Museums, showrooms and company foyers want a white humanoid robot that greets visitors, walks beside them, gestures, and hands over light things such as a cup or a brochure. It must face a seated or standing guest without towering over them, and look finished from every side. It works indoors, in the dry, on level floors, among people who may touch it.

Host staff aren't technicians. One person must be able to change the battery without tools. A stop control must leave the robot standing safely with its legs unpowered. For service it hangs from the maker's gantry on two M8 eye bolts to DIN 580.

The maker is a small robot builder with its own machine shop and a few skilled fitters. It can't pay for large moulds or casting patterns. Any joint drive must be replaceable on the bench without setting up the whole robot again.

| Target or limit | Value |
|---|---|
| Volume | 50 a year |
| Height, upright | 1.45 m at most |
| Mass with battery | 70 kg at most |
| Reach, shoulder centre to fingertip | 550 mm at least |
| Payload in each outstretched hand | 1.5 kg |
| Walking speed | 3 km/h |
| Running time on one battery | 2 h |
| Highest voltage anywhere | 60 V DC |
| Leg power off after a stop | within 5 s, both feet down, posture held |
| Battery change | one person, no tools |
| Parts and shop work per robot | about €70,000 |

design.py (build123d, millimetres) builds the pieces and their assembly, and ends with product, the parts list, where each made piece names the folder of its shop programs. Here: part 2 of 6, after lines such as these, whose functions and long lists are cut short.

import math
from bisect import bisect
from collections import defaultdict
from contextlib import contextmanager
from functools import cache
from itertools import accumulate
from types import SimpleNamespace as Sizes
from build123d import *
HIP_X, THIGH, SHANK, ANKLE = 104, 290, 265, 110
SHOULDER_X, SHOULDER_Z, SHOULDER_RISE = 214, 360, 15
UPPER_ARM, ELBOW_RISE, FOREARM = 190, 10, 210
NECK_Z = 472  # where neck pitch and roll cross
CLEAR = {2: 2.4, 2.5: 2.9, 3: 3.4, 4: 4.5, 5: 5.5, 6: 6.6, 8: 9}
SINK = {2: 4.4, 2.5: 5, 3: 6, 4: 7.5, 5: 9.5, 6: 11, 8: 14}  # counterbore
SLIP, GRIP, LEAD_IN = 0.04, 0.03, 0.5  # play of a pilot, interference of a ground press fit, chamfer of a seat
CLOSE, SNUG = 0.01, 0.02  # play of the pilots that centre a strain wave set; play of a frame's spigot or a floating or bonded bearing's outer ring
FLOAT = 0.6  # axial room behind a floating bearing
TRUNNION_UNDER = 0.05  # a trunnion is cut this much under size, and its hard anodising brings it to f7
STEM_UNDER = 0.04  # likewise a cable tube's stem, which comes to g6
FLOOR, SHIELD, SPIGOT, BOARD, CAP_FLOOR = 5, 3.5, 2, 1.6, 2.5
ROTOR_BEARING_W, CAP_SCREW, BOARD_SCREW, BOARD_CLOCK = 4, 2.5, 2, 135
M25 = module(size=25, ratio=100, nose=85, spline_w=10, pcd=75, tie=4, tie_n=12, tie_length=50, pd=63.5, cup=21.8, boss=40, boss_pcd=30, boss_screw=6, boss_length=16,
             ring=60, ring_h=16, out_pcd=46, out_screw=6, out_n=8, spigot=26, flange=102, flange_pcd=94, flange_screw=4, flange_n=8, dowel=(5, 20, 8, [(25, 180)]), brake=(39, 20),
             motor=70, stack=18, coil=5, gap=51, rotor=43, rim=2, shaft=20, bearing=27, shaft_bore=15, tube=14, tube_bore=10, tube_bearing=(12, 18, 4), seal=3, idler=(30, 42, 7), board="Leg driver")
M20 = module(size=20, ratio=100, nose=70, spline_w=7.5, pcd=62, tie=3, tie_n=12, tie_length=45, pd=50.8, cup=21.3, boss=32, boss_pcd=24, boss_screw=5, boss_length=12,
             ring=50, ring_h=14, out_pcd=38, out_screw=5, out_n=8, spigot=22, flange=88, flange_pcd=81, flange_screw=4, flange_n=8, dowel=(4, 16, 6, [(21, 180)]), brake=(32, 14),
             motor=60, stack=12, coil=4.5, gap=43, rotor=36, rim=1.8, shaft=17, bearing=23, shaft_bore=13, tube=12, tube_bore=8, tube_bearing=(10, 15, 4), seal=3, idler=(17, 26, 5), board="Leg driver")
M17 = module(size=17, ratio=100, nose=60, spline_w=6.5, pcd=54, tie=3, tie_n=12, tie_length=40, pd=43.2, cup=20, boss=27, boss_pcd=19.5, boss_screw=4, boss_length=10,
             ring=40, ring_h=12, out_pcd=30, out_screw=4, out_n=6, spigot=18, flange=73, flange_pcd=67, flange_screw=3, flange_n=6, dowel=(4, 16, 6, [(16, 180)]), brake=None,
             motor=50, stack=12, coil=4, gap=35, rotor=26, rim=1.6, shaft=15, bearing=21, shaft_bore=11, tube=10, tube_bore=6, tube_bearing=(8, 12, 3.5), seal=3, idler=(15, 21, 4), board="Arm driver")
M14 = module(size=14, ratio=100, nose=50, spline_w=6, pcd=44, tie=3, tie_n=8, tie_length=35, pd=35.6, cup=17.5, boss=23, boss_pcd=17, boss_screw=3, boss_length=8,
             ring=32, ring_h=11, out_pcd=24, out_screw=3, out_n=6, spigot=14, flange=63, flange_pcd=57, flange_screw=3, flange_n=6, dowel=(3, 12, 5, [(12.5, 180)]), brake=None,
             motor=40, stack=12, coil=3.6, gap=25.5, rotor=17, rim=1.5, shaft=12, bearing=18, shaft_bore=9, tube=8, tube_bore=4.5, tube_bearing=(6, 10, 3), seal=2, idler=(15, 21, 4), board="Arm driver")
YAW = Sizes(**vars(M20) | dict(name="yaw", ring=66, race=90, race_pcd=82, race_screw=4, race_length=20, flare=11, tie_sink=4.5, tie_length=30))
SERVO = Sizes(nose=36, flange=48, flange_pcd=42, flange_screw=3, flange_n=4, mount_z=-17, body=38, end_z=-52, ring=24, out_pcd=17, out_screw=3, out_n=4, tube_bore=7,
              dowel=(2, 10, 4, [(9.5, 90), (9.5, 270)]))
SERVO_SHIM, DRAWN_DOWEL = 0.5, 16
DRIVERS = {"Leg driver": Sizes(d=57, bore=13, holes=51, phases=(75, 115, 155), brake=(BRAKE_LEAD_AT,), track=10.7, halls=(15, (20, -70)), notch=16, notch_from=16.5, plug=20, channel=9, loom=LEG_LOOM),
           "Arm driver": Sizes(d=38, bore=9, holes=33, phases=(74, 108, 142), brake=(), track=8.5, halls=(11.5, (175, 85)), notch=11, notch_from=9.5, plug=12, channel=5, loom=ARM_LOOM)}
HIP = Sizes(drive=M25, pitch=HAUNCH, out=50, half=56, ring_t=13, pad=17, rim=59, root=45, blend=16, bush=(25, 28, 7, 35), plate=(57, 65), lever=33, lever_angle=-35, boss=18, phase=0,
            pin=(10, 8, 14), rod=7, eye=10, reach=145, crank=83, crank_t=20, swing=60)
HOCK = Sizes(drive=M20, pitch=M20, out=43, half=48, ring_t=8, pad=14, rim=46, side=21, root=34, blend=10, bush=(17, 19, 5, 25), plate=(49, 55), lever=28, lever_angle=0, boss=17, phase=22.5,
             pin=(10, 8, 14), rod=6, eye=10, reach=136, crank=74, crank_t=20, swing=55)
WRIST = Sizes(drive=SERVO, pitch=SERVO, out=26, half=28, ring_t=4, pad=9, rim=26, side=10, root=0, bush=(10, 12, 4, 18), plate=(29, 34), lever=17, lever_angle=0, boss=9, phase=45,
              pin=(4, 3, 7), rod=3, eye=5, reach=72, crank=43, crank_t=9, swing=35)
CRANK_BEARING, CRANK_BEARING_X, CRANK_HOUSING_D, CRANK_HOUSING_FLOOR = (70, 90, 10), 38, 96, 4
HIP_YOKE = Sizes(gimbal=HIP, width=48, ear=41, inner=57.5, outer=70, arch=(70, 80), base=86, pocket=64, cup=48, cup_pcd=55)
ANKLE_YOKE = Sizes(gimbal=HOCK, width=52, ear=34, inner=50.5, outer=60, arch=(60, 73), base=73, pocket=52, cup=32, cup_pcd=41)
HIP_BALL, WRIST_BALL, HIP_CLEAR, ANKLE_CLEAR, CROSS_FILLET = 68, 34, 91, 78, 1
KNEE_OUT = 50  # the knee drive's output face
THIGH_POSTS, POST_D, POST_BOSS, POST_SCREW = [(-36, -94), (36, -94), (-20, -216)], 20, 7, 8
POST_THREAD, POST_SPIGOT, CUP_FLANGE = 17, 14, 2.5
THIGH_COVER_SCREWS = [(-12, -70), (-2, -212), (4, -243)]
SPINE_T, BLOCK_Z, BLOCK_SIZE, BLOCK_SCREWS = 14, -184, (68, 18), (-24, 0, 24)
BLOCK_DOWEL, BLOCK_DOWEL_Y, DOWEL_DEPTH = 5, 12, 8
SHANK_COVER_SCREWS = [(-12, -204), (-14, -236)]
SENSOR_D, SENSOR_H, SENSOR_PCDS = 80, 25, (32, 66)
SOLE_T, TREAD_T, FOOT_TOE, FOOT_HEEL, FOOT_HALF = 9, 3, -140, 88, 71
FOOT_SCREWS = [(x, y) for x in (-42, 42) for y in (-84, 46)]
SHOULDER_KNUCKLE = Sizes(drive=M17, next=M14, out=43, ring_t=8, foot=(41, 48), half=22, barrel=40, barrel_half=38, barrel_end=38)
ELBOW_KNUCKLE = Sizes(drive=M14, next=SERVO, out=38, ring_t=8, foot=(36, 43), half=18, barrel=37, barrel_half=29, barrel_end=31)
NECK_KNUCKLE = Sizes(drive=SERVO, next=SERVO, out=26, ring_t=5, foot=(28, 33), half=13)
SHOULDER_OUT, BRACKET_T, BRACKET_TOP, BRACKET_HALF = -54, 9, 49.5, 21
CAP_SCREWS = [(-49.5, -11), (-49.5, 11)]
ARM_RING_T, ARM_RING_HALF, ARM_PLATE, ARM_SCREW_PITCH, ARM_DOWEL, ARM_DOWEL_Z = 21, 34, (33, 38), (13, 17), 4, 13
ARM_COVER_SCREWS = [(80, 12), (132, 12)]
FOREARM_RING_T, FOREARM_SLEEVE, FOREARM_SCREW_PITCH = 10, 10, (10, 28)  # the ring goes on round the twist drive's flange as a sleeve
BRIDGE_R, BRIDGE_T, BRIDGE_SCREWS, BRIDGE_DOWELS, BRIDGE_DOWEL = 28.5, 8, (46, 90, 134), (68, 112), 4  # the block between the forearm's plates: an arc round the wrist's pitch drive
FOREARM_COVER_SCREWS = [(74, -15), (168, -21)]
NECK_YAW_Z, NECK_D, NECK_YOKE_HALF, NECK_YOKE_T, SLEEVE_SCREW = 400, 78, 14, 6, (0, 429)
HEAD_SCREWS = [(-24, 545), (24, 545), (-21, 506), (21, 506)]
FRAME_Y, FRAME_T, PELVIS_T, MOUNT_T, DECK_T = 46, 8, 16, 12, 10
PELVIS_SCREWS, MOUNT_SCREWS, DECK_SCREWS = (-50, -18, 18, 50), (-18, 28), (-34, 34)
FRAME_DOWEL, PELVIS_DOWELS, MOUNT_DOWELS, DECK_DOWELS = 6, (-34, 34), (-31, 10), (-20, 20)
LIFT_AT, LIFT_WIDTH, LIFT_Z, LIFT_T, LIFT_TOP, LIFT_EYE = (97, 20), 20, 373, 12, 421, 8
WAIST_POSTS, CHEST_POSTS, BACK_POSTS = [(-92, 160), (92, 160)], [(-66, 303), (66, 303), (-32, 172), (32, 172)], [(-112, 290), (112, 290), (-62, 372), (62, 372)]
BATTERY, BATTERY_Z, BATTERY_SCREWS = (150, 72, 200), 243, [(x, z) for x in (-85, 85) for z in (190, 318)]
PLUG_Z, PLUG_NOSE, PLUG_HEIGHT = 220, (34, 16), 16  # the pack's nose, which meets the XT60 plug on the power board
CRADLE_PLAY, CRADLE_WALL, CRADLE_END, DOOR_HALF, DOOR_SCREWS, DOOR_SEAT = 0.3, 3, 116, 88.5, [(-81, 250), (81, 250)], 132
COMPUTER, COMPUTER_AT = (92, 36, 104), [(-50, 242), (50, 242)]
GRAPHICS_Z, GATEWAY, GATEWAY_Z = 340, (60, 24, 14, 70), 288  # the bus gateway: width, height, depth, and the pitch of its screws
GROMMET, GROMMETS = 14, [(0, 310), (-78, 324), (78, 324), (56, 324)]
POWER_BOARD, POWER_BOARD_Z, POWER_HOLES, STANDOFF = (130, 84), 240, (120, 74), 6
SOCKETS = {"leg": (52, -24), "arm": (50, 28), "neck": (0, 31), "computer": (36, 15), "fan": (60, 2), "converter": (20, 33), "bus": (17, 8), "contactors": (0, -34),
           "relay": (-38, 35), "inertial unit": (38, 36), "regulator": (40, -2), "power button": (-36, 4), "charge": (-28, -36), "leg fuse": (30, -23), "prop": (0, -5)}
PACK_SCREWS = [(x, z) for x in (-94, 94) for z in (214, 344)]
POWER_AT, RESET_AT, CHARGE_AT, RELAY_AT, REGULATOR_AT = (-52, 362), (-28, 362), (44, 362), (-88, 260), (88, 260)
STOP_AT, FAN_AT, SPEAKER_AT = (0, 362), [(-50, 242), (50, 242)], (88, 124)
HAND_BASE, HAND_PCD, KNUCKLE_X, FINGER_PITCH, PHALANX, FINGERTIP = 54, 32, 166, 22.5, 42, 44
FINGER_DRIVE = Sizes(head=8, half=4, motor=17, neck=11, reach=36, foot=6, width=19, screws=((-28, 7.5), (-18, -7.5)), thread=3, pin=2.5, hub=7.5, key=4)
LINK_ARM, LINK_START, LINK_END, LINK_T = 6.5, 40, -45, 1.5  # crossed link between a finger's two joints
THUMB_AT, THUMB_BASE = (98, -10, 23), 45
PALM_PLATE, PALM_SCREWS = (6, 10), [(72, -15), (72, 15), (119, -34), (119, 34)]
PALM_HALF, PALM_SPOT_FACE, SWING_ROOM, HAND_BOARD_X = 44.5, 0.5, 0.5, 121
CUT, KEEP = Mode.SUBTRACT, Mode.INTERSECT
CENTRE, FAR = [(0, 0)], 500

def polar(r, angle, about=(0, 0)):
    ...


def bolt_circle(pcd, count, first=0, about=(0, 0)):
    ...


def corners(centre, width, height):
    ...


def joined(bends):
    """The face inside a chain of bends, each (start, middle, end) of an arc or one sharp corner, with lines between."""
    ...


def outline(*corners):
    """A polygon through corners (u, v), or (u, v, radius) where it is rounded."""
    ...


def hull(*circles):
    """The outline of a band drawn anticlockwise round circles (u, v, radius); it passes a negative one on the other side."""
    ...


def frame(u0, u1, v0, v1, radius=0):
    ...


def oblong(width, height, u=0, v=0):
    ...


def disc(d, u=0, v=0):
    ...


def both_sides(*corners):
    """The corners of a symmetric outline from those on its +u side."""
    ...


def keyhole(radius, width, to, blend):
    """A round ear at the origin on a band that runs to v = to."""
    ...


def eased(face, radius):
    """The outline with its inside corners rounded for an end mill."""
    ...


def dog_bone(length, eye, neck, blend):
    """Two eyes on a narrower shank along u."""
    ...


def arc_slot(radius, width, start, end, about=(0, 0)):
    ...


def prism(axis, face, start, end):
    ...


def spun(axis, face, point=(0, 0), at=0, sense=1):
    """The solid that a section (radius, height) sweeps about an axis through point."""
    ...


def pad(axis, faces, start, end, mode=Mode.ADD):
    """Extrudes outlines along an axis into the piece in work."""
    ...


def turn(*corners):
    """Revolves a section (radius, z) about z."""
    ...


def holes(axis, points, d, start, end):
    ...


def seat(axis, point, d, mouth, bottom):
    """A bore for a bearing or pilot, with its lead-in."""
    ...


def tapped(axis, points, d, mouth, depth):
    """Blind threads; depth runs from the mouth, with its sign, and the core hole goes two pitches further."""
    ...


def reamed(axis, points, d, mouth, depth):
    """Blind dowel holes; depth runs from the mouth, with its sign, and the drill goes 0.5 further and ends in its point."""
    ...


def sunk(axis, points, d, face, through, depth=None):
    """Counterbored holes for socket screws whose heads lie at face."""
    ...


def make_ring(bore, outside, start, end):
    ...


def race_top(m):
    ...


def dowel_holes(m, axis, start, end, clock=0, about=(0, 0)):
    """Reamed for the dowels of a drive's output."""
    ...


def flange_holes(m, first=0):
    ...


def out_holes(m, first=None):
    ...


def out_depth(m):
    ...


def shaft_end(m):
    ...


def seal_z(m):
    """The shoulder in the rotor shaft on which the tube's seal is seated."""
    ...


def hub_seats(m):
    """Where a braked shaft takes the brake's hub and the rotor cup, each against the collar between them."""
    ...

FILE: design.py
def make_rotor_shaft(m, stock=0):
    """The seats of both bearings (k5), the wave generator and the pressed hubs are ground; stock is what the lathe leaves on them."""
    a, r, hub, top, end = m.shaft_bore / 2, m.shaft / 2 + stock, m.rotor / 2 - 0.015, m.spline_z + 3, shaft_end(m)
    plug, rear, collar = (m.shaft - 1 + GRIP) / 2 + stock, m.stack_z - m.stack - 1, m.shaft / 2 + 1
    if m.brake:
        ((front, _), (_, back)), stop, collar = hub_seats(m), collar + 1, collar + GRIP / 2 + stock
        middle = [(collar, front), (stop, front), (stop, back), (collar, back)]
    else:
        middle = [(collar, m.stack_z + 2.5), (hub + 1, m.stack_z + 2.5), (hub + 1, m.stack_z + 1), (hub, m.stack_z + 1), (hub, rear + 0.3), (hub - 0.3, rear), (collar, rear)]
    inside = m.tube_bearing[1] / 2
    with BuildPart() as shaft:
        turn((a, top), (plug - 0.3, top), (plug, top - 0.3), (plug, m.floor_z + 0.5), (r, m.floor_z + 0.5), (r, m.floor_z - FLOOR), (collar, m.floor_z - FLOOR), *middle,
             (collar, m.shield_z + 6.5), (r, m.shield_z + 6.5), (r, end + 0.3), (r - 0.3, end), (inside + 0.2, end), (inside, end + 0.2), (inside, seal_z(m)), (a, seal_z(m)))
    return shaft.part


def make_cable_tube(m):
    """Its stem is hard anodised for the seal's lip, and slides in the bearing."""
    a, r, end, stem, neck = m.tube_bore / 2, m.tube / 2, m.shield_z - 2.4, (m.stem - STEM_UNDER) / 2, seal_z(m) + 1
    with BuildPart() as tube:
        turn((a, SPIGOT), (r + 0.9, SPIGOT), (r + 0.9, 1), (r - 0.015, 1), (r - 0.015, neck + 1), (stem, neck), (stem, end + 0.5), (stem - 0.2, end), (a, end))
    return tube.part


def make_driver_board(name):
    board = DRIVERS[name]
    with BuildPart() as pcb:
        pad("z", disc(board.d), 0, BOARD)
        holes("z", CENTRE, board.bore, 0, BOARD)
        holes("z", bolt_circle(board.holes, 2, -BOARD_CLOCK), 2.2, 0, BOARD)
    return pcb.part


# ================================================================ small bought drives
def make_servo_case():
    s, a = SERVO, SERVO.ring / 2 + 0.05
    with BuildPart() as case:
        turn((a, -1), (s.nose / 2 - LEAD_IN, -1), (s.nose / 2 - SLIP / 2, -1.5), (s.nose / 2 - SLIP / 2, s.mount_z), (s.flange / 2, s.mount_z), (s.flange / 2, s.mount_z - 6), (s.body / 2, s.mount_z - 6),
             (s.body / 2, s.end_z + 3), (s.body / 2 - 2, s.end_z + 1), (a, s.end_z + 1), (a, s.end_z + 8.05), (6.05, s.end_z + 8.05), (6.05, -8.05), (a, -8.05))
        holes("z", flange_holes(s), s.flange_screw, s.mount_z, s.mount_z - 6)
    return case.part


def make_servo_output():
    s, a, r = SERVO, SERVO.tube_bore / 2, SERVO.ring / 2
    with BuildPart() as output:
        turn((a, 0), (r - LEAD_IN, 0), (r, -LEAD_IN), (r, -8), (6, -8), (6, s.end_z + 8), (r, s.end_z + 8), (r, s.end_z + LEAD_IN), (r - LEAD_IN, s.end_z), (a, s.end_z))
        holes("z", out_holes(s), s.out_screw, 0, -out_depth(s))
        holes("z", out_holes(s), s.out_screw, s.end_z, s.end_z + out_depth(s))
        dowel_holes(s, "z", 0, -s.dowel[2])
    return output.part


def make_servo_shim():
    """Its tab stands out beside the ear, to push it in by and draw it out."""
    with BuildPart() as shim:
        pad("z", hull((0, 0, SERVO.ring / 2), (SERVO.ring / 2 + 4, 0, 3)), 0, SERVO_SHIM)
        holes("z", out_holes(SERVO), CLEAR[SERVO.out_screw], 0, SERVO_SHIM)
    return shim.part


def make_finger_drive_case(foot=True):
    """A coreless motor 17 x 17 with encoder and gearhead along -x, and a worm head about z with a stud for the crossed link. The one in the thumb is round, without a foot."""
    f, r, side = FINGER_DRIVE, FINGER_DRIVE.motor / 2, FINGER_DRIVE.width / 2
    with BuildPart() as case:
        pad("z", hull((0, 0, f.head), (-12, 0, 5)), -f.half, f.half)
        if foot:
            pad("x", outline((f.foot, -side), (f.foot, side), (f.foot - f.motor, side, r), (f.foot - f.motor, -side, r)), -f.reach, -f.neck)
            holes("y", f.screws, 2, f.foot, f.foot - f.thread)
        else:
            pad("x", disc(f.motor), -f.reach, -f.neck)
        pad("z", disc(f.pin, *link_pins()[0]), f.half, f.half + LINK_T + 0.4)
        holes("z", CENTRE, f.hub + 0.06, -f.half, f.half)
    return case.part


def make_finger_drive_output():
    """The worm wheel's hub, with its square bore."""
    f = FINGER_DRIVE
    with BuildPart() as hub:
        pad("z", disc(f.hub), -f.half - 0.1, f.half + 0.1)
        pad("z", square(f.key + SLIP), -FAR, FAR, CUT)
    return hub.part


def square(side):
    return frame(-side / 2, side / 2, -side / 2, side / 2)


def make_key(length):
    with BuildPart() as key:
        pad("z", square(FINGER_DRIVE.key), -length / 2, length / 2)
    return key.part


def make_force_sensor():
    top, (inner, outer) = -ANKLE_YOKE.base, SENSOR_PCDS
    with BuildPart() as sensor:
        turn((4, top + SPIGOT), (6, top + SPIGOT), (6, top), (22, top), (22, top - 1), (SENSOR_D / 2 - 3, top - 1), (SENSOR_D / 2, top - 4), (SENSOR_D / 2, top - SENSOR_H), (10, top - SENSOR_H),
             (10, top - SENSOR_H - SPIGOT), (4, top - SENSOR_H - SPIGOT))
        holes("z", bolt_circle(inner, 6, 30), 5, top, top - 9)
        holes("z", bolt_circle(outer, 6), 5, top - SENSOR_H, top - SENSOR_H + 9)
    return sensor.part


# ================================================================ gimbals
def cross_body(g, grow=0):
    """A cross without its bores: a ring on the roll drive's flange, with a cheek for each trunnion and a lobe for the lever."""
    m = g.drive
    face, (y, z), r = g.out + m.mount_z, polar(g.lever, g.lever_angle), g.rim + grow
    half, wide, lobe = g.half + grow, g.pad + grow, g.boss / 2 + grow
    bend = min(lobe - 0.01, y + lobe - face - g.ring_t - 2.5)  # the lobe's corners begin clear of the ring
    if r > half:
        corner = math.degrees(math.acos(half / r))
        front = joined([[Vector(half, z - lobe - 3)], [Vector(*polar(r, a)) for a in (corner, 90, 180 - corner)], [Vector(*polar(r, a)) for a in (180 + corner, 270, 315)]])
    else:
        side = g.side + grow
        front = hull((half, -side, 0), (half, side, 0), (0, 0, r), (-half, side, 0), (-half, -side, 0), (0, 0, r))
    ring = prism("y", front, face - grow, face + g.ring_t + grow)
    if g.root:
        u, blend, end = face - g.blend, grow - g.blend, g.root + 1
        flare = hull((0, 0, wide), (u, -g.root, blend), (face - grow, -end, 0), (face + 1, -end, 0), (face + 1, end, 0), (face - grow, end, 0), (u, g.root, blend))
        cheeks = prism("x", flare, -half - 1, half + 1) & prism("y", front, -2 * wide, face + 2)
    else:
        cheeks = prism("x", outline((-wide, -wide, wide - 0.01), (face, -wide), (face, wide), (-wide, wide, wide - 0.01)), -half, half)
    lever = prism("x", outline((face, z - lobe), (y + lobe, z - lobe, bend), (y + lobe, z + lobe, bend), (face, z + lobe)), 0, half)
    return ring.fuse(cheeks, lever)


def cross_bore(g):
    return g.bush[0] - (11 if g is HIP else 6 if g is HOCK else 3)


def make_cross(g, fillet=CROSS_FILLET):
    """Its roll axis is y and its hard anodised trunnions lie along x. fillet: what a bull-nose mill leaves inside the cheeks' roots."""
    m, lever = g.drive, polar(g.lever, g.lever_angle)
    face, d, tip = g.out + m.mount_z, g.bush[0] - TRUNNION_UNDER, g.plate[0] + g.bush[2]
    with BuildPart() as cross:
        add(cross_body(g))
        room = (m.flange + 1) / 2
        add(spun("y", outline((0, -FAR), (room, -FAR), (room, face, fillet) if g.root and fillet else (room, face), (0, face))), mode=CUT)
        seat("y", (0, 0), m.nose, face, FAR)
        holes("y", flange_holes(m, g.phase), CLEAR[m.flange_screw], face, face + g.ring_t)
        for way in (-1, 1):
            add(spun("x", outline((0, g.half), (d / 2, g.half), (d / 2, tip), (0, tip)), sense=way))
        holes("x", CENTRE, cross_bore(g), -m.flange / 2 + 2, -FAR)
        pad("x", disc(g.boss, *lever), g.half, g.plate[1] + 0.5)
        holes("x", [lever], g.pin[0], g.plate[1] + 0.5, g.plate[1] + 0.5 - pin_sink(g))
        tapped("x", [lever], g.pin[1], g.plate[1] + 0.5 - pin_sink(g), pin_sink(g) - pin_depth(g) - 1.2)
    return cross.part


def pin_sink(g):
    """A rod pin's ground shoulder stands this deep in a reamed seat, which takes both shear and bending off its thread (240 MPa at the mouth at peak torque)."""
    return 1.2 * g.pin[0]


def pin_depth(g):
    return g.crank_t - 0.2


def make_crank(g):
    """Along x, in the cross's attitude."""
    m, lever, top = g.drive, polar(g.lever, g.lever_angle), g.plate[1] + 0.5
    hub = m.out_pcd / 2 + SINK[m.out_screw] / 2 + 1.5
    with BuildPart() as crank:
        if g is HOCK:  # a disc, with the journal and shoulder for its own bearing
            r, foot, shoulder = CRANK_BEARING[0] / 2, top - g.crank_t, CRANK_BEARING_X + CRANK_BEARING[2]
            add(spun("x", outline((0, foot), (r - LEAD_IN, foot), (r, foot + LEAD_IN), (r, shoulder), (g.crank / 2, shoulder), (g.crank / 2, top), (0, top))))
        else:
            pad("x", hull((0, 0, hub), (*lever, g.crank / 2 - g.lever)), top - g.crank_t, top)
        sunk("x", crank_holes(g), m.out_screw, top, top - g.crank_t)
        holes("x", [lever], g.pin[1], top, top - g.crank_t)
        holes("x", [lever], g.pin[0], top, top - pin_sink(g))
        dowel_holes(m, "x", top, top - g.crank_t, g.lever_angle)
        if m is SERVO:
            holes("x", CENTRE, m.tube_bore, top, top - g.crank_t)
        else:
            seat("x", (0, 0), m.spigot + SLIP, top - g.crank_t, top)
    return crank.part


def make_ankle_crank():
    """Along z, as it is turned."""
    with BuildPart() as crank:
        add(make_crank(HOCK).moved(facing("x", 1).inverse()))
    return crank.part


def crank_holes(g):
    return out_holes(g.drive, g.lever_angle + 180 / g.drive.out_n)


def make_rod(g):
    with BuildPart() as rod:
        pad("z", dog_bone(g.reach, g.eye, 0.6 * g.eye, 1.5 * g.eye), 0, g.rod)
        holes("z", [(0, 0), (g.reach, 0)], bush_d(g), 0, g.rod)
    return rod.part


def bush_d(g):
    return g.pin[0] + (2 if g.pin[0] > 5 else 1.5)


def make_rod_bush(g):
    """Wrapped bushes are drawn as they are once pressed into an H7 bore."""
    return make_ring(g.pin[0] + 0.04, bush_d(g), 0, g.rod)


def make_rod_pin(g):
    """A shoulder screw with a low head; z = 0 is the face of its crank or lever."""
    d, thread, head = g.pin
    top = g.rod + 0.6
    with BuildPart() as pin:
        turn((0, -pin_depth(g)), (thread / 2, -pin_depth(g)), (thread / 2, -pin_sink(g)), (d / 2, -pin_sink(g)), (d / 2, top), (head / 2, top), (head / 2, top + 1), (head / 2 - 0.5, top + 1.2), (0, top + 1.2))
        pad("z", outline(*bolt_circle(0.55 * d, 6)), top - 2, top + 2, CUT)
    return pin.part


def make_yoke(y):
    """Holds a roll drive between its ears, along y; its base is at +z."""
    g, low, step = y.gimbal, -y.ear - 1, y.ear - 11
    m, (inside, outside) = g.drive, y.arch
    if y is HIP_YOKE:
        on = lambda r, u: Vector(u, math.sqrt(r * r - u * u))
        nose, tail = on(outside, -46), on(outside, 26)
        bends = [[Vector(-y.outer, low)], [on(outside, -y.outer), on(outside, -60), nose], [Vector(nose.X, y.base)], [Vector(tail.X, y.base)], [tail, on(outside, 50), on(outside, y.outer)],
                 [Vector(y.outer, low)], [Vector(g.out, low)], [Vector(g.out, step)], [Vector(y.inner - 5.5, step), Vector(*polar(5.5, -45, (y.inner - 5.5, step + 5.5))), Vector(y.inner, step + 5.5)],
                 [on(inside, y.inner), Vector(0, inside), on(inside, -y.inner)], [Vector(-y.inner, low)]]
        profile = eased(joined(bends), 5.5)
    else:
        profile = outline((-y.outer, low), (-y.outer, y.base, 6), (y.outer, y.base, 6), (y.outer, low), (g.out, low), (g.out, step), (y.inner, step, 5.5),
                          (y.inner, inside, 18), (-y.inner, inside, 18), (-y.inner, low))
    with BuildPart() as yoke:
        pad("x", profile, -y.ear - 1, y.ear + 1)
        pad("y", keyhole(y.ear, y.width, y.base + 1, 12), -FAR, FAR, KEEP)
        holes("y", CENTRE, y.pocket, y.outer, yoke_web(y))
        holes("y", CENTRE, m.spigot + SLIP, g.out, y.outer)
        holes("y", out_holes(m), CLEAR[m.out_screw], g.out, y.outer)
        dowel_holes(m, "y", g.out, y.outer, 180 * (y is ANKLE_YOKE))
        holes("y", CENTRE, y.pocket, -y.outer, -cup_seat(y))
        seat("y", (0, 0), y.cup, -cup_seat(y), -y.inner)
        holes("y", bolt_circle(y.cup_pcd, 3, 90), 3, -y.outer, -y.inner)
        if y is HIP_YOKE:
            seat("z", (0, 0), M20.spigot + SLIP, y.base, 60)
            sunk("z", out_holes(M20), M20.out_screw, 60, y.base, y.base - 68)
            dowel_holes(YAW, "z", 60, y.base, 90)
        else:
            seat("z", (0, 0), 12 + SLIP, y.base, 50)
            sunk("z", bolt_circle(SENSOR_PCDS[0], 6, 30), 5, inside, y.base)
    return yoke.part


def yoke_web(y):
    """The face under the heads of the screws that hold the roll drive's output."""
    return y.gimbal.out + y.gimbal.drive.out_screw + 2


def cup_seat(y):
    return y.inner + 5.5


def cup_front(y):
    """Where the far-side bearing begins, along -y."""
    return -y.gimbal.drive.end_z - y.gimbal.out + 0.5


def make_idler_cup(y):
    """Carries the floating far-side bearing of a roll drive; z runs out through the ear."""
    _, d, width = y.gimbal.drive.idler
    front, back, r, a = cup_front(y), cup_seat(y), (y.cup - SLIP) / 2, (d + SNUG) / 2
    with BuildPart() as cup:
        turn((a + 0.3, front), (r - LEAD_IN, front), (r, front + LEAD_IN), (r, back), (y.pocket / 2 - 1, back), (y.pocket / 2 - 1, back + CUP_FLANGE), (d / 2 - 1.2, back + CUP_FLANGE),
             (d / 2 - 1.2, front + width + FLOAT), (a, front + width + FLOAT), (a, front + 0.3))
        holes("z", bolt_circle(y.cup_pcd, 3, 90), CLEAR[3], back, back + CUP_FLANGE)
    return cup.part


def trunnion_seat(g, z, side):
    """The seat in a side plate for the bush on a cross's trunnion."""
    bore, d, _, flange = g.bush
    root = g.half + (d - bore) / 2
    if root > g.plate[0]:
        holes("x", [(0, z)], flange + 1, side * g.plate[0], side * root)
    seat("x", (0, z), d, side * root, side * g.plate[1])


def make_trunnion_bush(g):
    """z = 0 is the cross's side face, against which its flange runs."""
    bore, d, length, flange = g.bush
    a, wall, end = bore / 2, (d - bore) / 2, g.plate[0] + length - g.half
    with BuildPart() as bush:
        turn((a + 0.3, 0.05), (flange / 2, 0.05), (flange / 2, wall), (d / 2, wall), (d / 2, end), (a, end), (a, 0.35))
    return bush.part


def lever_slot(g, z, middle):
    pad("x", arc_slot(g.lever, g.boss + 1.5, middle - g.swing - 2, middle + g.swing + 2, (0, z)), g.plate[0], g.plate[1], CUT)


def collar_span(g):
    """From the pitch drive's flange, or at the hip its outer race, to the side plate or, in the shank, the spine."""
    return g.plate[1] + 0.5 - g.crank_t + (race_top(g.pitch) if g is HIP else g.pitch.mount_z), SPINE_X if g is HOCK else g.plate[0] + 1.5 * (g is HIP)


def make_collar_tube(g):
    """Spaces the pitch drive from the plate that carries it; along z."""
    m, (start, end) = g.drive, collar_span(g)
    a, b = m.nose / 2, m.flange / 2 - SLIP / 2
    with BuildPart() as collar:
        turn((a + LEAD_IN, start), (b, start), (b, end - LEAD_IN), (b - LEAD_IN, end), (a, end), (a, start + LEAD_IN))
        holes("z", flange_holes(m), CLEAR[m.flange_screw], start, end)
        if g.crank > m.nose:
            pad("z", frame(10, FAR, -FAR, FAR), g.plate[1] - g.crank_t, end, CUT)  # the crank swings through here
    return collar.part


# ================================================================ thigh
def make_thigh_plate(side):
    """The plate on the rod's side (1), which takes the knee drive's output, or the far one (-1)."""
    g, m = HIP, M25
    inner, outer, pitch, knee = side * g.plate[0], side * g.plate[1], (0, -g.reach), (0, -THIGH)
    with BuildPart() as plate:
        pad("x", hull((0, 0, 45.5), (*pitch, 53), (*knee, 31), (*pitch, 53)), inner, outer)
        trunnion_seat(g, 0, side)
        holes("x", THIGH_COVER_SCREWS, 3, inner, outer)
        pad("x", [disc(POST_D, *p) for p in THIGH_POSTS], inner, inner - side * POST_BOSS)
        sunk("x", THIGH_POSTS, POST_SCREW, outer, inner - side * POST_BOSS)
        for point in THIGH_POSTS:
            seat("x", point, POST_SPIGOT, inner - side * POST_BOSS, inner - side * (POST_BOSS - SPIGOT - 0.3))
        if side > 0:
            pad("x", disc(m.ring + 2, *knee), inner, KNEE_OUT)
            seat("x", knee, m.spigot + SLIP, KNEE_OUT, outer)
            sunk("x", bolt_circle(m.out_pcd, m.out_n, 22.5, knee), m.out_screw, outer, KNEE_OUT, 7)
            dowel_holes(m, "x", outer, KNEE_OUT, about=knee)
            lever_slot(g, 0, 0)
            holes("x", [pitch], m.flange, inner, collar_span(g)[1])
            holes("x", [pitch], g.crank + 2, inner, outer)
            sunk("x", bolt_circle(m.flange_pcd, m.flange_n, 0, pitch), m.flange_screw, outer, inner)
        else:
            _, d, width = m.idler
            front = KNEE_OUT + m.end_z - 0.5
            pad("x", disc(d + 10, *knee), inner, front)
            seat("x", knee, d + SNUG, front, front - width - FLOAT)
            holes("x", [knee], d - 2.4, front, outer)
            pad("x", [hull((0, -130, 33), (0, -158, 39)), disc(28, 14, -56)], inner, outer, CUT)
    return plate.part


def make_thigh_post():
    """Its spigots line the two plates' bearing seats up."""
    half, r, a = HIP.plate[0] - POST_BOSS, POST_D / 2, (POST_SPIGOT - SNUG) / 2
    end = [(r, half - LEAD_IN), (r - LEAD_IN, half), (a, half), (a, half + SPIGOT - 0.3), (a - 0.3, half + SPIGOT), (0, half + SPIGOT)]
    with BuildPart() as post:
        turn(*[(u, -z) for u, z in end[::-1]], *end)
        for way in (-1, 1):
            tapped("z", CENTRE, POST_SCREW, way * (half + SPIGOT), -way * POST_THREAD)
    return post.part


# ================================================================ shank and foot
SPINE_X, ANKLE_DRIVE = KNEE_OUT + M25.mount_z, (0, HOCK.reach - SHANK)
BLOCK_HOLES, BLOCK_DOWELS = [(y, BLOCK_Z) for y in BLOCK_SCREWS], both_sides((BLOCK_DOWEL_Y, BLOCK_Z))


def make_shank_spine():
    start, end, half = SPINE_X, SPINE_X + SPINE_T, BLOCK_SIZE[0] / 2
    with BuildPart() as spine:
        pad("x", hull((0, 0, 52.5), (*ANKLE_DRIVE, 48), (9 - half, BLOCK_Z, 9), (half - 9, BLOCK_Z, 9), (*ANKLE_DRIVE, 48)), start, end)
        for m, centre in ((M25, (0, 0)), (M20, ANKLE_DRIVE)):
            seat("x", centre, m.nose, start, end)
            holes("x", bolt_circle(m.flange_pcd, m.flange_n, 0, centre), CLEAR[m.flange_screw], start, end)
        holes("x", BLOCK_HOLES, CLEAR[6], start, end)
        holes("x", BLOCK_DOWELS, BLOCK_DOWEL, start, end)
        pad("x", oblong(64, 14, 0, -66), start, end, CUT)
    return spine.part


def make_crank_housing():
    """Carries the floating outer ring of the ankle crank's bearing; along z. It is centred on the drive's outer race, and clamped to the spine by the drive's screws."""
    m, (_, d, width), start = HOCK.pitch, CRANK_BEARING, SPINE_X + SPINE_T
    a, b, r, floor, end = m.nose / 2, (d + SNUG) / 2, CRANK_HOUSING_D / 2, start + CRANK_HOUSING_FLOOR, CRANK_BEARING_X + width
    with BuildPart() as housing:
        turn((a + 0.3, start), (r, start), (r, end - 1), (r - 1, end), (b + LEAD_IN, end), (b, end - LEAD_IN), (b, floor), (a, floor), (a, start + 0.3))
        holes("z", flange_holes(m), CLEAR[m.flange_screw], start, floor)
    return housing.part


def make_shank_block():
    start, end = -HOCK.plate[0], SPINE_X
    with BuildPart() as block:
        pad("x", oblong(*BLOCK_SIZE, 0, BLOCK_Z), start, end)
        for face, way in ((end, -1), (start, 1)):
            tapped("x", BLOCK_HOLES, 6, face, way * 14)
            reamed("x", BLOCK_DOWELS, BLOCK_DOWEL, face, way * DOWEL_DEPTH)
    return block.part


def make_shank_cheek(side):
    g, half = HOCK, BLOCK_SIZE[0] / 2
    inner, outer = side * g.plate[0], side * g.plate[1]
    with BuildPart() as cheek:
        pad("x", hull((0, -SHANK, 39 if side > 0 else 24), (half - 9, BLOCK_Z, 9), (9 - half, BLOCK_Z, 9)), inner, outer)
        trunnion_seat(g, -SHANK, side)
        holes("x", SHANK_COVER_SCREWS, 3, inner, outer)
        if side > 0:
            pad("x", oblong(*BLOCK_SIZE, 0, BLOCK_Z), inner, SPINE_X + SPINE_T)
            holes("x", [ANKLE_DRIVE], CRANK_HOUSING_D + 0.6, SPINE_X, inner)
            sunk("x", BLOCK_HOLES, 6, outer, SPINE_X, 7.8)
            lever_slot(g, -SHANK, -10)
        else:
            holes("x", BLOCK_HOLES, CLEAR[6], inner, outer)
        holes("x", BLOCK_DOWELS, BLOCK_DOWEL, 0, outer)
    return cheek.part


def sole_outline(inset=0):
    half, toe, heel = FOOT_HALF + 3.5 - inset, FOOT_TOE - 1 + inset, FOOT_HEEL + 1 - inset
    return outline(*both_sides((half - 36, toe, 50 - inset), (half - 7, toe + 40, 80 - inset), (half, (toe + heel) / 2, 470 - inset), (half - 7, heel - 40, 80 - inset), (half - 36, heel, 50 - inset)))


def make_sole_plate():
    low, top = TREAD_T - ANKLE, TREAD_T + SOLE_T - ANKLE
    with BuildPart() as sole:
        pad("z", sole_outline(), low, top)
        pad("z", [frame(-32, 32, -122, -48, 10), frame(-28, 28, 47, 74, 10)], top, low + 2.5, CUT)
        seat("z", (0, 0), 20 + SLIP, top, low)
        sunk("z", bolt_circle(SENSOR_PCDS[1], 6), 5, low, top)
        sunk("z", FOOT_SCREWS, 3, low, top, 5)
    return sole.part


def make_tread():
    with BuildPart() as tread:
        pad("z", sole_outline(2), 0, TREAD_T)
        holes("z", FOOT_SCREWS + bolt_circle(SENSOR_PCDS[1], 6), 10, 0, TREAD_T)  # the sole's screws stay in reach
    return tread.part


# ================================================================ arm and neck
def make_shoulder_bracket():
    k, m, inner, half = SHOULDER_KNUCKLE, M17, SHOULDER_OUT + BRACKET_T, BRACKET_HALF
    with BuildPart() as bracket:
        pad("y", outline((SHOULDER_OUT, -BRACKET_TOP), (inner, -BRACKET_TOP), (inner, k.out, 5.5), (half, k.out), (half, BRACKET_TOP), (SHOULDER_OUT, BRACKET_TOP)), -half, half)
        pad("z", hull((0, 0, half), (SHOULDER_OUT, half, 0), (SHOULDER_OUT, -half, 0)), -FAR, FAR, KEEP)
        seat("x", (0, 0), m.spigot + SLIP, SHOULDER_OUT, inner)
        sunk("x", out_holes(m), m.out_screw, inner, SHOULDER_OUT)
        holes("z", CENTRE, m.spigot + SLIP, k.out, BRACKET_TOP)
        sunk("z", out_holes(m), m.out_screw, BRACKET_TOP, k.out, 3.7)
        dowel_holes(m, "x", inner, SHOULDER_OUT)
        dowel_holes(m, "z", BRACKET_TOP, k.out, 180)
        for way in (-1, 1):
            tapped("z", CAP_SCREWS, 3, way * BRACKET_TOP, -way * 7)
    return bracket.part


def make_knuckle(k):
    """Its joint's axis is z, and the limb goes on along x."""
    m, (near, far) = k.drive, k.foot
    face, r = k.out + m.mount_z, m.flange / 2 + 1.5
    with BuildPart() as knuckle:
        pad("z", hull((0, 0, r), (near, -k.half - 5, -5), (far, -k.half, 0), (far, k.half, 0), (near, k.half + 5, -5)), face, face + k.ring_t)
        pad("x", frame(-k.half, k.half, -k.half + 3 * (k is not NECK_KNUCKLE), face + k.ring_t), near, far)
        seat("z", (0, 0), m.nose, face, face + k.ring_t)
        holes("z", flange_holes(m, knuckle_phase(k)), CLEAR[m.flange_screw], face, face + k.ring_t)
        if k.next is SERVO:
            holes("x", CENTRE, SERVO.tube_bore + 1, near, far)
        else:
            seat("x", (0, 0), k.next.spigot + SLIP, far, near)
        holes("x", foot_holes(k), CLEAR[k.next.out_screw], near, far)
        dowel_holes(k.next, "x", near, far, foot_clock(k))
        for way in (-1, 1) if k is not NECK_KNUCKLE else ():
            tapped("y", barrel_screws(k), 2.5, way * k.half, -way * 5)
    return knuckle.part


def knuckle_phase(k):
    return 45 if k is NECK_KNUCKLE else 0


def foot_clock(k):
    return 30 if k.next is M14 else 90


def foot_holes(k):
    return out_holes(k.next, 0 if k.next is M14 else 45)


def barrel_screws(k):
    return [(sum(k.foot) / 2, z) for z in (-10, 10)]


ARM_RING_X, FOREARM_RING_X = SHOULDER_KNUCKLE.foot[1] - M14.mount_z, ELBOW_KNUCKLE.foot[1] - SERVO.mount_z
ARM_RING_SCREWS = corners((ARM_RING_X - ARM_RING_T / 2, 0), *ARM_SCREW_PITCH)
ARM_RING_DOWELS = [(ARM_RING_X - ARM_RING_T / 2, z) for z in (-ARM_DOWEL_Z, ARM_DOWEL_Z)]

FOREARM_RING_SCREWS = corners((FOREARM_RING_X, 0), *FOREARM_SCREW_PITCH)
ARM_LEAD_HOLE, ARM_CLIP, ARM_GROOVE, SHOULDER_CLIP = (119, 0), (134, 2), (141, 4.5), (-28, 46.2)


def make_arm_ring():
    start, half = ARM_RING_X - ARM_RING_T, ARM_RING_HALF
    with BuildPart() as ring:
        pad("x", outline(*both_sides((19, -half, 6), (half, -19, 2), (half, 19, 2), (19, half, 6))), start, ARM_RING_X)
        seat("x", (0, 0), M14.nose, ARM_RING_X, start)
        holes("x", flange_holes(M14), CLEAR[M14.flange_screw], start, ARM_RING_X)
        for way in (-1, 1):
            tapped("y", ARM_RING_SCREWS, 4, way * half, -way * 7.3)
            reamed("y", ARM_RING_DOWELS, ARM_DOWEL, way * half, -way * DOWEL_DEPTH)
        holes("z", [(ARM_RING_X - ARM_RING_T / 2, 0)], 3, -half, -20)
    return ring.part


def make_arm_plate(side):
    """The plate that takes the elbow drive's output (1), or its far-side bearing (-1); it is cranked out round the drive."""
    k, m, elbow = ELBOW_KNUCKLE, M14, (UPPER_ARM, ELBOW_RISE)
    inner, outer, top, start = side * ARM_PLATE[0], side * ARM_PLATE[1], side * (k.out + 5.5), ARM_RING_X - ARM_RING_T
    with BuildPart() as plate:
        pad("y", frame(start, UPPER_ARM - 32, -17.5, 17.5), inner, outer)
        pad("y", hull((*elbow, 17.5), (UPPER_ARM - 44, 17.5, 0), (UPPER_ARM - 44, -17.5, 0)), outer, top)
        pad("y", frame(start, ARM_RING_X + 0.05, -20, 20), inner, side * ARM_RING_HALF, CUT)
        sunk("y", ARM_RING_SCREWS, 4, outer, inner, 1)
        holes("y", ARM_RING_DOWELS, ARM_DOWEL, outer, inner)
        holes("y", ARM_COVER_SCREWS, 2.5, inner, outer)
        if side > 0:
            seat("y", elbow, m.spigot + SLIP, outer, top)
            sunk("y", bolt_circle(m.out_pcd, m.out_n, 30, elbow), m.out_screw, top, outer, 3)
            dowel_holes(m, "y", top, outer, 180, elbow)
            holes("y", [ARM_LEAD_HOLE], 11, inner, outer)
            pad("y", hull((*elbow, 3), (*ARM_GROOVE, 3)), top, top - 2, CUT)  # the elbow's loom lies in this groove
        else:
            seat("y", elbow, m.idler[1] + SNUG, outer, top)
    return plate.part


def make_forearm_ring():
    start, half = FOREARM_RING_X - FOREARM_RING_T, WRIST.plate[0] + 1
    with BuildPart() as ring:
        pad("x", outline(*both_sides((16, -26, 6), (half, -19, 2), (half, 19, 2), (16, 26, 6))), start, FOREARM_RING_X + FOREARM_SLEEVE)
        holes("x", CENTRE, SERVO.flange + 1, FOREARM_RING_X, FOREARM_RING_X + FOREARM_SLEEVE)
        seat("x", (0, 0), SERVO.nose, FOREARM_RING_X, start)
        holes("x", flange_holes(SERVO), CLEAR[SERVO.flange_screw], start, FOREARM_RING_X)
        for way in (-1, 1):
            tapped("y", FOREARM_RING_SCREWS, 3, way * half, -way * 7)
    return ring.part


def from_wrist(points):
    """Places along the forearm (x, z), as seen along the wrist's pitch axis."""
    return [(z, x - FOREARM) for x, z in points]


def on_bridge(angles):
    return [polar(BRIDGE_R, angle, (0, -WRIST.reach)) for angle in angles]


def make_forearm_bridge():
    """Ties the forearm's plates together behind the wrist, and so shuts the cross in between its bushes."""
    half = WRIST.plate[0]
    with BuildPart() as bridge:
        pad("x", arc_slot(BRIDGE_R, BRIDGE_T, BRIDGE_SCREWS[0], BRIDGE_SCREWS[-1], (0, -WRIST.reach)), -half, half)
        for way in (-1, 1):
            tapped("x", on_bridge(BRIDGE_SCREWS), 3, way * half, -way * 9)
            reamed("x", on_bridge(BRIDGE_DOWELS), BRIDGE_DOWEL, way * half, -way * 5)
    return bridge.part


def make_forearm_plate(side):
    """Drawn about the wrist like a thigh plate about the hip: the pitch axis is x and the elbow lies at -z."""
    g, pitch = WRIST, (0, -WRIST.reach)
    inner, outer, end = side * g.plate[0], side * g.plate[1], FOREARM_RING_X - FOREARM_RING_T - 3 - FOREARM
    with BuildPart() as plate:
        pad("x", hull((0, 0, 24.5), (*pitch, 27.5), (-18, end, 0), (18, end, 0), (*pitch, 27.5)), inner, outer)
        trunnion_seat(g, 0, side)
        pad("x", frame(-30, 30, end + 2.95, end + 3.05 + FOREARM_RING_T + FOREARM_SLEEVE), inner, inner + side, CUT)
        sunk("x", from_wrist(FOREARM_RING_SCREWS), 3, outer, inner, 2)
        holes("x", from_wrist(FOREARM_COVER_SCREWS), 2.5, inner, outer)
        sunk("x", on_bridge(BRIDGE_SCREWS), 3, outer, inner, 2.8)
        holes("x", on_bridge(BRIDGE_DOWELS), BRIDGE_DOWEL, inner, outer)
        if side > 0:
            lever_slot(g, 0, 0)
            pad("x", [disc(30, *pitch), arc_slot(g.lever - 2, 15, -g.swing - 2, g.swing + 2, pitch)], inner, outer, CUT)
            sunk("x", bolt_circle(SERVO.flange_pcd, SERVO.flange_n, 0, pitch)[1:], 3, outer, inner, 2.5)
        else:
            holes("x", [pitch], 34, inner, outer)
    return plate.part


def swing_screws():
    return [(THUMB_AT[0] - across, THUMB_AT[2] + x) for x, across in FINGER_DRIVE.screws]


def finger_screws():
    return [(KNUCKLE_X + x, z + across) for x, across in FINGER_DRIVE.screws for z in FINGER_Z]


def make_palm_frame():
    low, high = PALM_PLATE
    x, y, _ = THUMB_AT
    with BuildPart() as palm:
        pad("y", outline((HAND_BASE, -20), (70, -22), (110, -39.5, 20), (134, -PALM_HALF, 20), (KNUCKLE_X - 14.5, -PALM_HALF, 3),
                         (KNUCKLE_X - 14.5, PALM_HALF, 3), (134, PALM_HALF, 20), (110, 39.5, 20), (70, 22), (HAND_BASE, 20)), low, high)
        pad("y", frame(HAND_BASE, HAND_BASE + 7, -20, 20), -17, 17)
        pad("y", frame(x - 10.5, x + 10.5, -8.5, 8.5, 2), y + FINGER_DRIVE.foot, low)
        holes("x", bolt_circle(HAND_PCD, 4, 45), 3, HAND_BASE, HAND_BASE + 7)
        holes("x", [(-1, 0)], 9, HAND_BASE, HAND_BASE + 7)
        holes("y", finger_screws() + swing_screws() + PALM_SCREWS, CLEAR[2], -10, high)
        holes("y", finger_screws() + swing_screws(), SINK[2], high, high - PALM_SPOT_FACE)
        pad("y", [oblong(24, 8, 77, 0), frame(112, 126, -15, 15, 3)], low, high, CUT)
    return palm.part


def make_finger_link():
    f, (a, b) = FINGER_DRIVE, link_pins()
    length = math.dist(a, (PHALANX + b[0], b[1]))
    with BuildPart() as link:
        pad("z", dog_bone(length, 2.4, 1.5, 4), 0, LINK_T)
        holes("z", [(0, 0), (length, 0)], f.pin + 0.05, 0, LINK_T)
    return link.part


def make_neck_yoke():
    inner, outer, half = NECK_KNUCKLE.out, NECK_KNUCKLE.out + NECK_YOKE_T, NECK_YOKE_HALF
    with BuildPart() as yoke:
        pad("x", hull((0, NECK_Z, half), (-half, NECK_YAW_Z, 0), (half, NECK_YAW_Z, 0)), -outer, outer)
        pad("y", frame(-inner - SERVO_SHIM, inner, NECK_YAW_Z + 7, FAR, 5), -FAR, FAR, CUT)
        holes("z", out_holes(SERVO), CLEAR[3], NECK_YAW_Z, NECK_YAW_Z + 7)
        holes("z", CENTRE, SERVO.tube_bore + 1, NECK_YAW_Z, NECK_YAW_Z + 7)
        holes("x", bolt_circle(SERVO.out_pcd, 4, 45, (0, NECK_Z)), CLEAR[3], -outer, outer)
        dowel_holes(SERVO, "z", NECK_YAW_Z, NECK_YAW_Z + 7)
        dowel_holes(SERVO, "x", inner, outer, about=(0, NECK_Z))
        holes("x", [SLEEVE_SCREW], 3, -outer, outer)
    return yoke.part


HEAD_PLATE_Y = NECK_KNUCKLE.foot[1] - SERVO.mount_z


def make_head_frame():
    start, (x, z) = HEAD_PLATE_Y - 5, HEAD_SCREWS[1]
    with BuildPart() as plate:
        pad("y", hull((0, NECK_Z, 25.5), (x, z, 7), (-x, z, 7)), start, HEAD_PLATE_Y)
        seat("y", (0, NECK_Z), SERVO.nose, HEAD_PLATE_Y, start)
        holes("y", bolt_circle(SERVO.flange_pcd, 4, 45, (0, NECK_Z)), CLEAR[3], start, HEAD_PLATE_Y)
        holes("y", HEAD_SCREWS, 3, start, HEAD_PLATE_Y)
        holes("y", [(0, z - 24)], 30, start, HEAD_PLATE_Y)
    return plate.part


# ================================================================ trunk frame
PELVIS_TOP, MOUNT_FACE, DECK_Z = HIP_YOKE.base - M20.floor_z + PELVIS_T, SHOULDER_OUT + M17.mount_z, NECK_YAW_Z + SERVO.mount_z
PELVIS_EDGE = [(x, PELVIS_TOP - PELVIS_T / 2) for x in PELVIS_SCREWS]
DECK_EDGE = [(x, DECK_Z + DECK_T / 2) for x in DECK_SCREWS]
CONTACTORS_Y, IMU_Z = (20, -25), 345
CONTACTOR_SCREWS, IMU_SCREWS, CONVERTER_SCREWS = both_sides(*[(26, y) for y in CONTACTORS_Y]), both_sides((20, IMU_Z)), both_sides((36, 312))
SIDE_UNIT_SCREWS = [p for centre in (RELAY_AT, REGULATOR_AT) for p in bolt_circle(74, 2, 90, centre)]
LIFT_SCREWS = [(x, LIFT_Z) for x in (-LIFT_WIDTH / 4, LIFT_WIDTH / 4)]
LIFT_EDGE = both_sides(*[(LIFT_AT[0] + x, z) for x, z in LIFT_SCREWS])
GRAPHICS_SCREWS, GATEWAY_SCREWS = bolt_circle(92, 2, 0, (0, GRAPHICS_Z)), bolt_circle(GATEWAY[3], 2, 0, (0, GATEWAY_Z))


def beside_shoulder(along, across):
    """A place (x, z) on the frame plates from its distances along and across the left shoulder's axis."""
    return polar(across, 90 + SHOULDER_RISE, polar(along, SHOULDER_RISE, (SHOULDER_X, SHOULDER_Z)))


MOUNT_EDGE = both_sides(*[beside_shoulder(MOUNT_FACE + MOUNT_T / 2, v) for v in MOUNT_SCREWS])
PELVIS_PINS, DECK_PINS = [(x, PELVIS_TOP - PELVIS_T / 2) for x in PELVIS_DOWELS], [(x, DECK_Z + DECK_T / 2) for x in DECK_DOWELS]
MOUNT_PINS = [beside_shoulder(MOUNT_FACE + MOUNT_T / 2, v) for v in MOUNT_DOWELS]


def power_board_holes(z=0):
    """One at each corner, and one that props the board beside the battery's plug."""
    return [(u, v + z) for u, v in corners((0, 0), *POWER_HOLES) + [SOCKETS["prop"]]]


def computer_screws():
    return [p for centre in COMPUTER_AT for p in corners(centre, COMPUTER[0] - 12, COMPUTER[2] + 10)[::3]]


def make_pelvis_plate():
    low, hips = PELVIS_TOP - PELVIS_T, [(-HIP_X, 0), (HIP_X, 0)]
    with BuildPart() as plate:
        pad("z", oblong(2 * (HIP_X + FRAME_Y), 2 * FRAME_Y), low, PELVIS_TOP)
        for hip in hips:
            seat("z", hip, M20.body + SLIP, low, PELVIS_TOP)
            holes("z", bolt_circle(M20.flange_pcd, M20.flange_n, 0, hip), CLEAR[4], low, PELVIS_TOP)
        holes("z", CONTACTOR_SCREWS, 4, low, PELVIS_TOP)
        pad("z", frame(-44, 44, -12, 10, 8), low, PELVIS_TOP, CUT)
        for way in (-1, 1):
            tapped("y", PELVIS_EDGE, 5, way * FRAME_Y, -way * 11)
            reamed("y", PELVIS_PINS, FRAME_DOWEL, way * FRAME_Y, -way * DOWEL_DEPTH)
    return plate.part


def frame_outline():
    face = MOUNT_FACE + MOUNT_T - 1
    return outline(*both_sides((76, PELVIS_TOP - PELVIS_T, 6), (102, 150, 14), (118, 262, 40), (*beside_shoulder(face, -34), 6), (*beside_shoulder(face, 40), 6), (70, 380, 30), (44, DECK_Z + DECK_T, 6)))


def make_baffle(edge):
    """Is bonded to the front plate's edge and bears lightly on the skin; the same piece, turned over, serves the right side."""
    with BuildPart() as baffle:
        pad("y", outline(*edge), -FRAME_T / 2, FRAME_T / 2)
        pad("y", frame_outline(), -FRAME_T, FRAME_T, CUT)
    return baffle.part


def make_frame_plate(side):
    """The front (-1) or back (1) plate of the trunk."""
    inner, outer = side * FRAME_Y, side * FRAME_OUT
    with BuildPart() as plate:
        pad("y", frame_outline(), inner, outer)
        holes("y", PELVIS_EDGE + MOUNT_EDGE + LIFT_EDGE, CLEAR[5], inner, outer)
        holes("y", PELVIS_PINS + DECK_PINS + both_sides(*MOUNT_PINS), FRAME_DOWEL, inner, outer)
        holes("y", DECK_EDGE, CLEAR[4], inner, outer)
        holes("y", WAIST_POSTS, 3, inner, outer)
        if side < 0:
            holes("y", CHEST_POSTS, CLEAR[3], inner, outer)
            holes("y", computer_screws() + GRAPHICS_SCREWS, 4, inner, outer)
            holes("y", IMU_SCREWS + GATEWAY_SCREWS, 3, inner, outer)
            holes("y", GROMMETS, GROMMET, inner, outer)
            holes("y", FAN_AT, 56, inner, outer)
            holes("y", [p for centre in FAN_AT for p in corners(centre, 50, 50)[1:3]], 4, inner, outer)
        else:
            holes("y", CHEST_POSTS, 10, inner, outer)  # with the battery out, a driver reaches the chest's screws through these
            holes("y", BACK_POSTS + PACK_SCREWS + CONVERTER_SCREWS + SIDE_UNIT_SCREWS + power_board_holes(POWER_BOARD_Z), 3, inner, outer)
            holes("y", BATTERY_SCREWS, 5, inner, outer)
            pad("y", [frame(-44, 44, PLUG_Z - 14, PLUG_Z + 9, 8), frame(-44, 44, 242, 282, 14), frame(-20, 20, 154, 178, 10), frame(-44, 44, 340, 368, 10)], inner, outer, CUT)
    return plate.part


def make_shoulder_mount():
    """Drawn about the shoulder's centre, like the bracket that its drive turns."""
    top = MOUNT_FACE + MOUNT_T
    with BuildPart() as mount:
        pad("x", frame(-FRAME_Y, FRAME_Y, -39, 39, 3), MOUNT_FACE, top)
        seat("x", (0, 0), M17.nose, MOUNT_FACE, top)
        holes("x", flange_holes(M17), CLEAR[3], MOUNT_FACE, top)
        holes("x", ring_screws(), 3, MOUNT_FACE, top)
        for way in (-1, 1):
            tapped("y", [(MOUNT_FACE + MOUNT_T / 2, v) for v in MOUNT_SCREWS], 5, way * FRAME_Y, -way * 9)
            reamed("y", [(MOUNT_FACE + MOUNT_T / 2, v) for v in MOUNT_DOWELS], FRAME_DOWEL, way * FRAME_Y, -way * DOWEL_DEPTH)
    return mount.part


def make_neck_deck():
    top = DECK_Z + DECK_T
    with BuildPart() as deck:
        pad("z", frame(-42, 42, -FRAME_Y, FRAME_Y, 3), DECK_Z, top)
        seat("z", (0, 0), SERVO.nose, DECK_Z, top)
        holes("z", flange_holes(SERVO, 45), CLEAR[3], DECK_Z, top)
        for way in (-1, 1):
            tapped("y", DECK_EDGE, 4, way * FRAME_Y, -way * 9)
            reamed("y", DECK_PINS, FRAME_DOWEL, way * FRAME_Y, -way * DOWEL_DEPTH)
    return deck.part


def make_lifting_block():
    """Spans the frame plates beside the neck. Its post ends under a hole in the back, and takes the gantry's DIN 580 M8 eye bolt (140 kg)."""
    y, half, low, high = LIFT_AT[1], LIFT_WIDTH / 2, LIFT_Z - LIFT_T / 2, LIFT_Z + LIFT_T / 2
    with BuildPart() as block:
        pad("x", outline((-FRAME_Y, low), (FRAME_Y, low), (FRAME_Y, high), (y + half, high, 7), (y + half, LIFT_TOP), (y - half, LIFT_TOP), (y - half, high, 7), (-FRAME_Y, high)), -half, half)
        tapped("z", [(0, y)], LIFT_EYE, LIFT_TOP, -16)
        for way in (-1, 1):
            tapped("y", LIFT_SCREWS, 5, way * FRAME_Y, -way * 11)
    return block.part


# ================================================================ electrics; each stands on z = 0
def make_battery():
    """Its nose holds a floating XT60 socket and the two contacts of its switch input; its back has a grip."""
    (width, depth, height), (u, v), plug = BATTERY, (size / 2 for size in PLUG_NOSE), PLUG_Z - BATTERY_Z
    with BuildPart() as battery:
        pad("z", frame(-width / 2, width / 2, -height / 2, height / 2, 10), 0, depth)
        chamfer(battery.edges().group_by(Axis.Z)[0], 2)
        pad("z", frame(-u, u, plug - v, plug + v, 3), 0, -6)
        pad("z", frame(3 - u, u - 3, plug - v + 3, plug + v - 3), -6, PLUG_HEIGHT + 0.5 - STANDOFF - FRAME_T, CUT)
        pad("z", frame(-45, 45, 40, 84, 8), depth, depth - 16, CUT)
        pad("z", frame(-45, 45, 57, 67), depth, depth - 4)
    return battery.part


def battery_outline(grow):
    width, _, height = BATTERY
    return frame(-width / 2 - grow, width / 2 + grow, BATTERY_Z - height / 2 - grow, BATTERY_Z + height / 2 + grow, 10 + grow)


def make_battery_cradle():
    """Carries the pack and guides it on to its plug; drawn in the trunk's frame."""
    back = FRAME_OUT + BATTERY[1]
    with BuildPart() as cradle:
        pad("y", battery_outline(CRADLE_PLAY + CRADLE_WALL), FRAME_OUT, CRADLE_END)
        pad("y", [oblong(2 * x + 13, 13, 0, z) for x, z in BATTERY_SCREWS if x > 0], FRAME_OUT, FRAME_OUT + 4)
        pad("y", oblong(2 * DOOR_SCREWS[1][0] + 11, 11, 0, DOOR_SCREWS[1][1]), FRAME_OUT, back)
        pad("y", battery_outline(CRADLE_PLAY), FRAME_OUT, back, CUT)
        pad("y", frame(-57, 57, 0, BATTERY_Z), FRAME_OUT, FRAME_OUT + 6, CUT)  # clears the heads of the pelvis plate's screws
        holes("y", BATTERY_SCREWS, CLEAR[5], FRAME_OUT, back)
        holes("y", DOOR_SCREWS, 5.6, back, back - 9)
    return cradle.part


def make_thumb_screw():
    with BuildPart() as screw:
        turn((0, -12), (2, -12), (2, 0), (4, 0), (4, 4), (6, 4), (6, 9.5), (5.5, 10), (0, 10))  # the knurl isn't drawn
    return screw.part


def make_computer():
    width, depth, height = COMPUTER
    ears = corners((0, 0), width - 12, height + 10)[::3]
    with BuildPart() as computer:
        pad("z", frame(-width / 2, width / 2, -height / 2, height / 2, 4), 0, depth)
        pad("z", [frame(x - 1.5, x + 1.5, -height / 2, height / 2) for x in range(-36, 37, 6)], 0, 10, CUT)  # fins
        pad("z", [oblong(10, 18, x, y * 0.93) for x, y in ears], 0, 3)
        holes("z", ears, CLEAR[4], 0, 3)
    return computer.part


def make_fan():
    with BuildPart() as fan:
        pad("z", frame(-30, 30, -30, 30, 4), 0, 15)
        holes("z", CENTRE, 57, 0, 15)
        pad("z", [disc(26), frame(-29, 29, -1.5, 1.5), frame(-1.5, 1.5, -29, 29)], 12, 15)
        pad("z", [disc(26)] + [outline(polar(12, a), polar(27.5, a + 8), polar(27.5, a + 40), polar(12, a + 30)) for a in range(0, 360, 60)], 3, 12)
        holes("z", corners((0, 0), 50, 50), CLEAR[4], 0, 15)
    return fan.part


def make_flanged_box(width, depth, height, pitch, screw):
    """A contactor, relay or other boxed unit on a foot with two screws."""
    with BuildPart() as box:
        pad("z", frame(-width / 2, width / 2, -depth / 2, depth / 2, 3), 0, height)
        pad("z", oblong(pitch + 10, 10), 0, 3)
        holes("z", bolt_circle(pitch, 2), CLEAR[screw], 0, 3)
    return box.part


def make_camera(width, height, depth):
    """Its lenses look along -z."""
    with BuildPart() as camera:
        pad("z", oblong(width, height), 0, depth)
        holes("z", [(u * (width - height) / 2, 0) for u in (-1, 0, 1)], height / 2, 0, 1)
    return camera.part
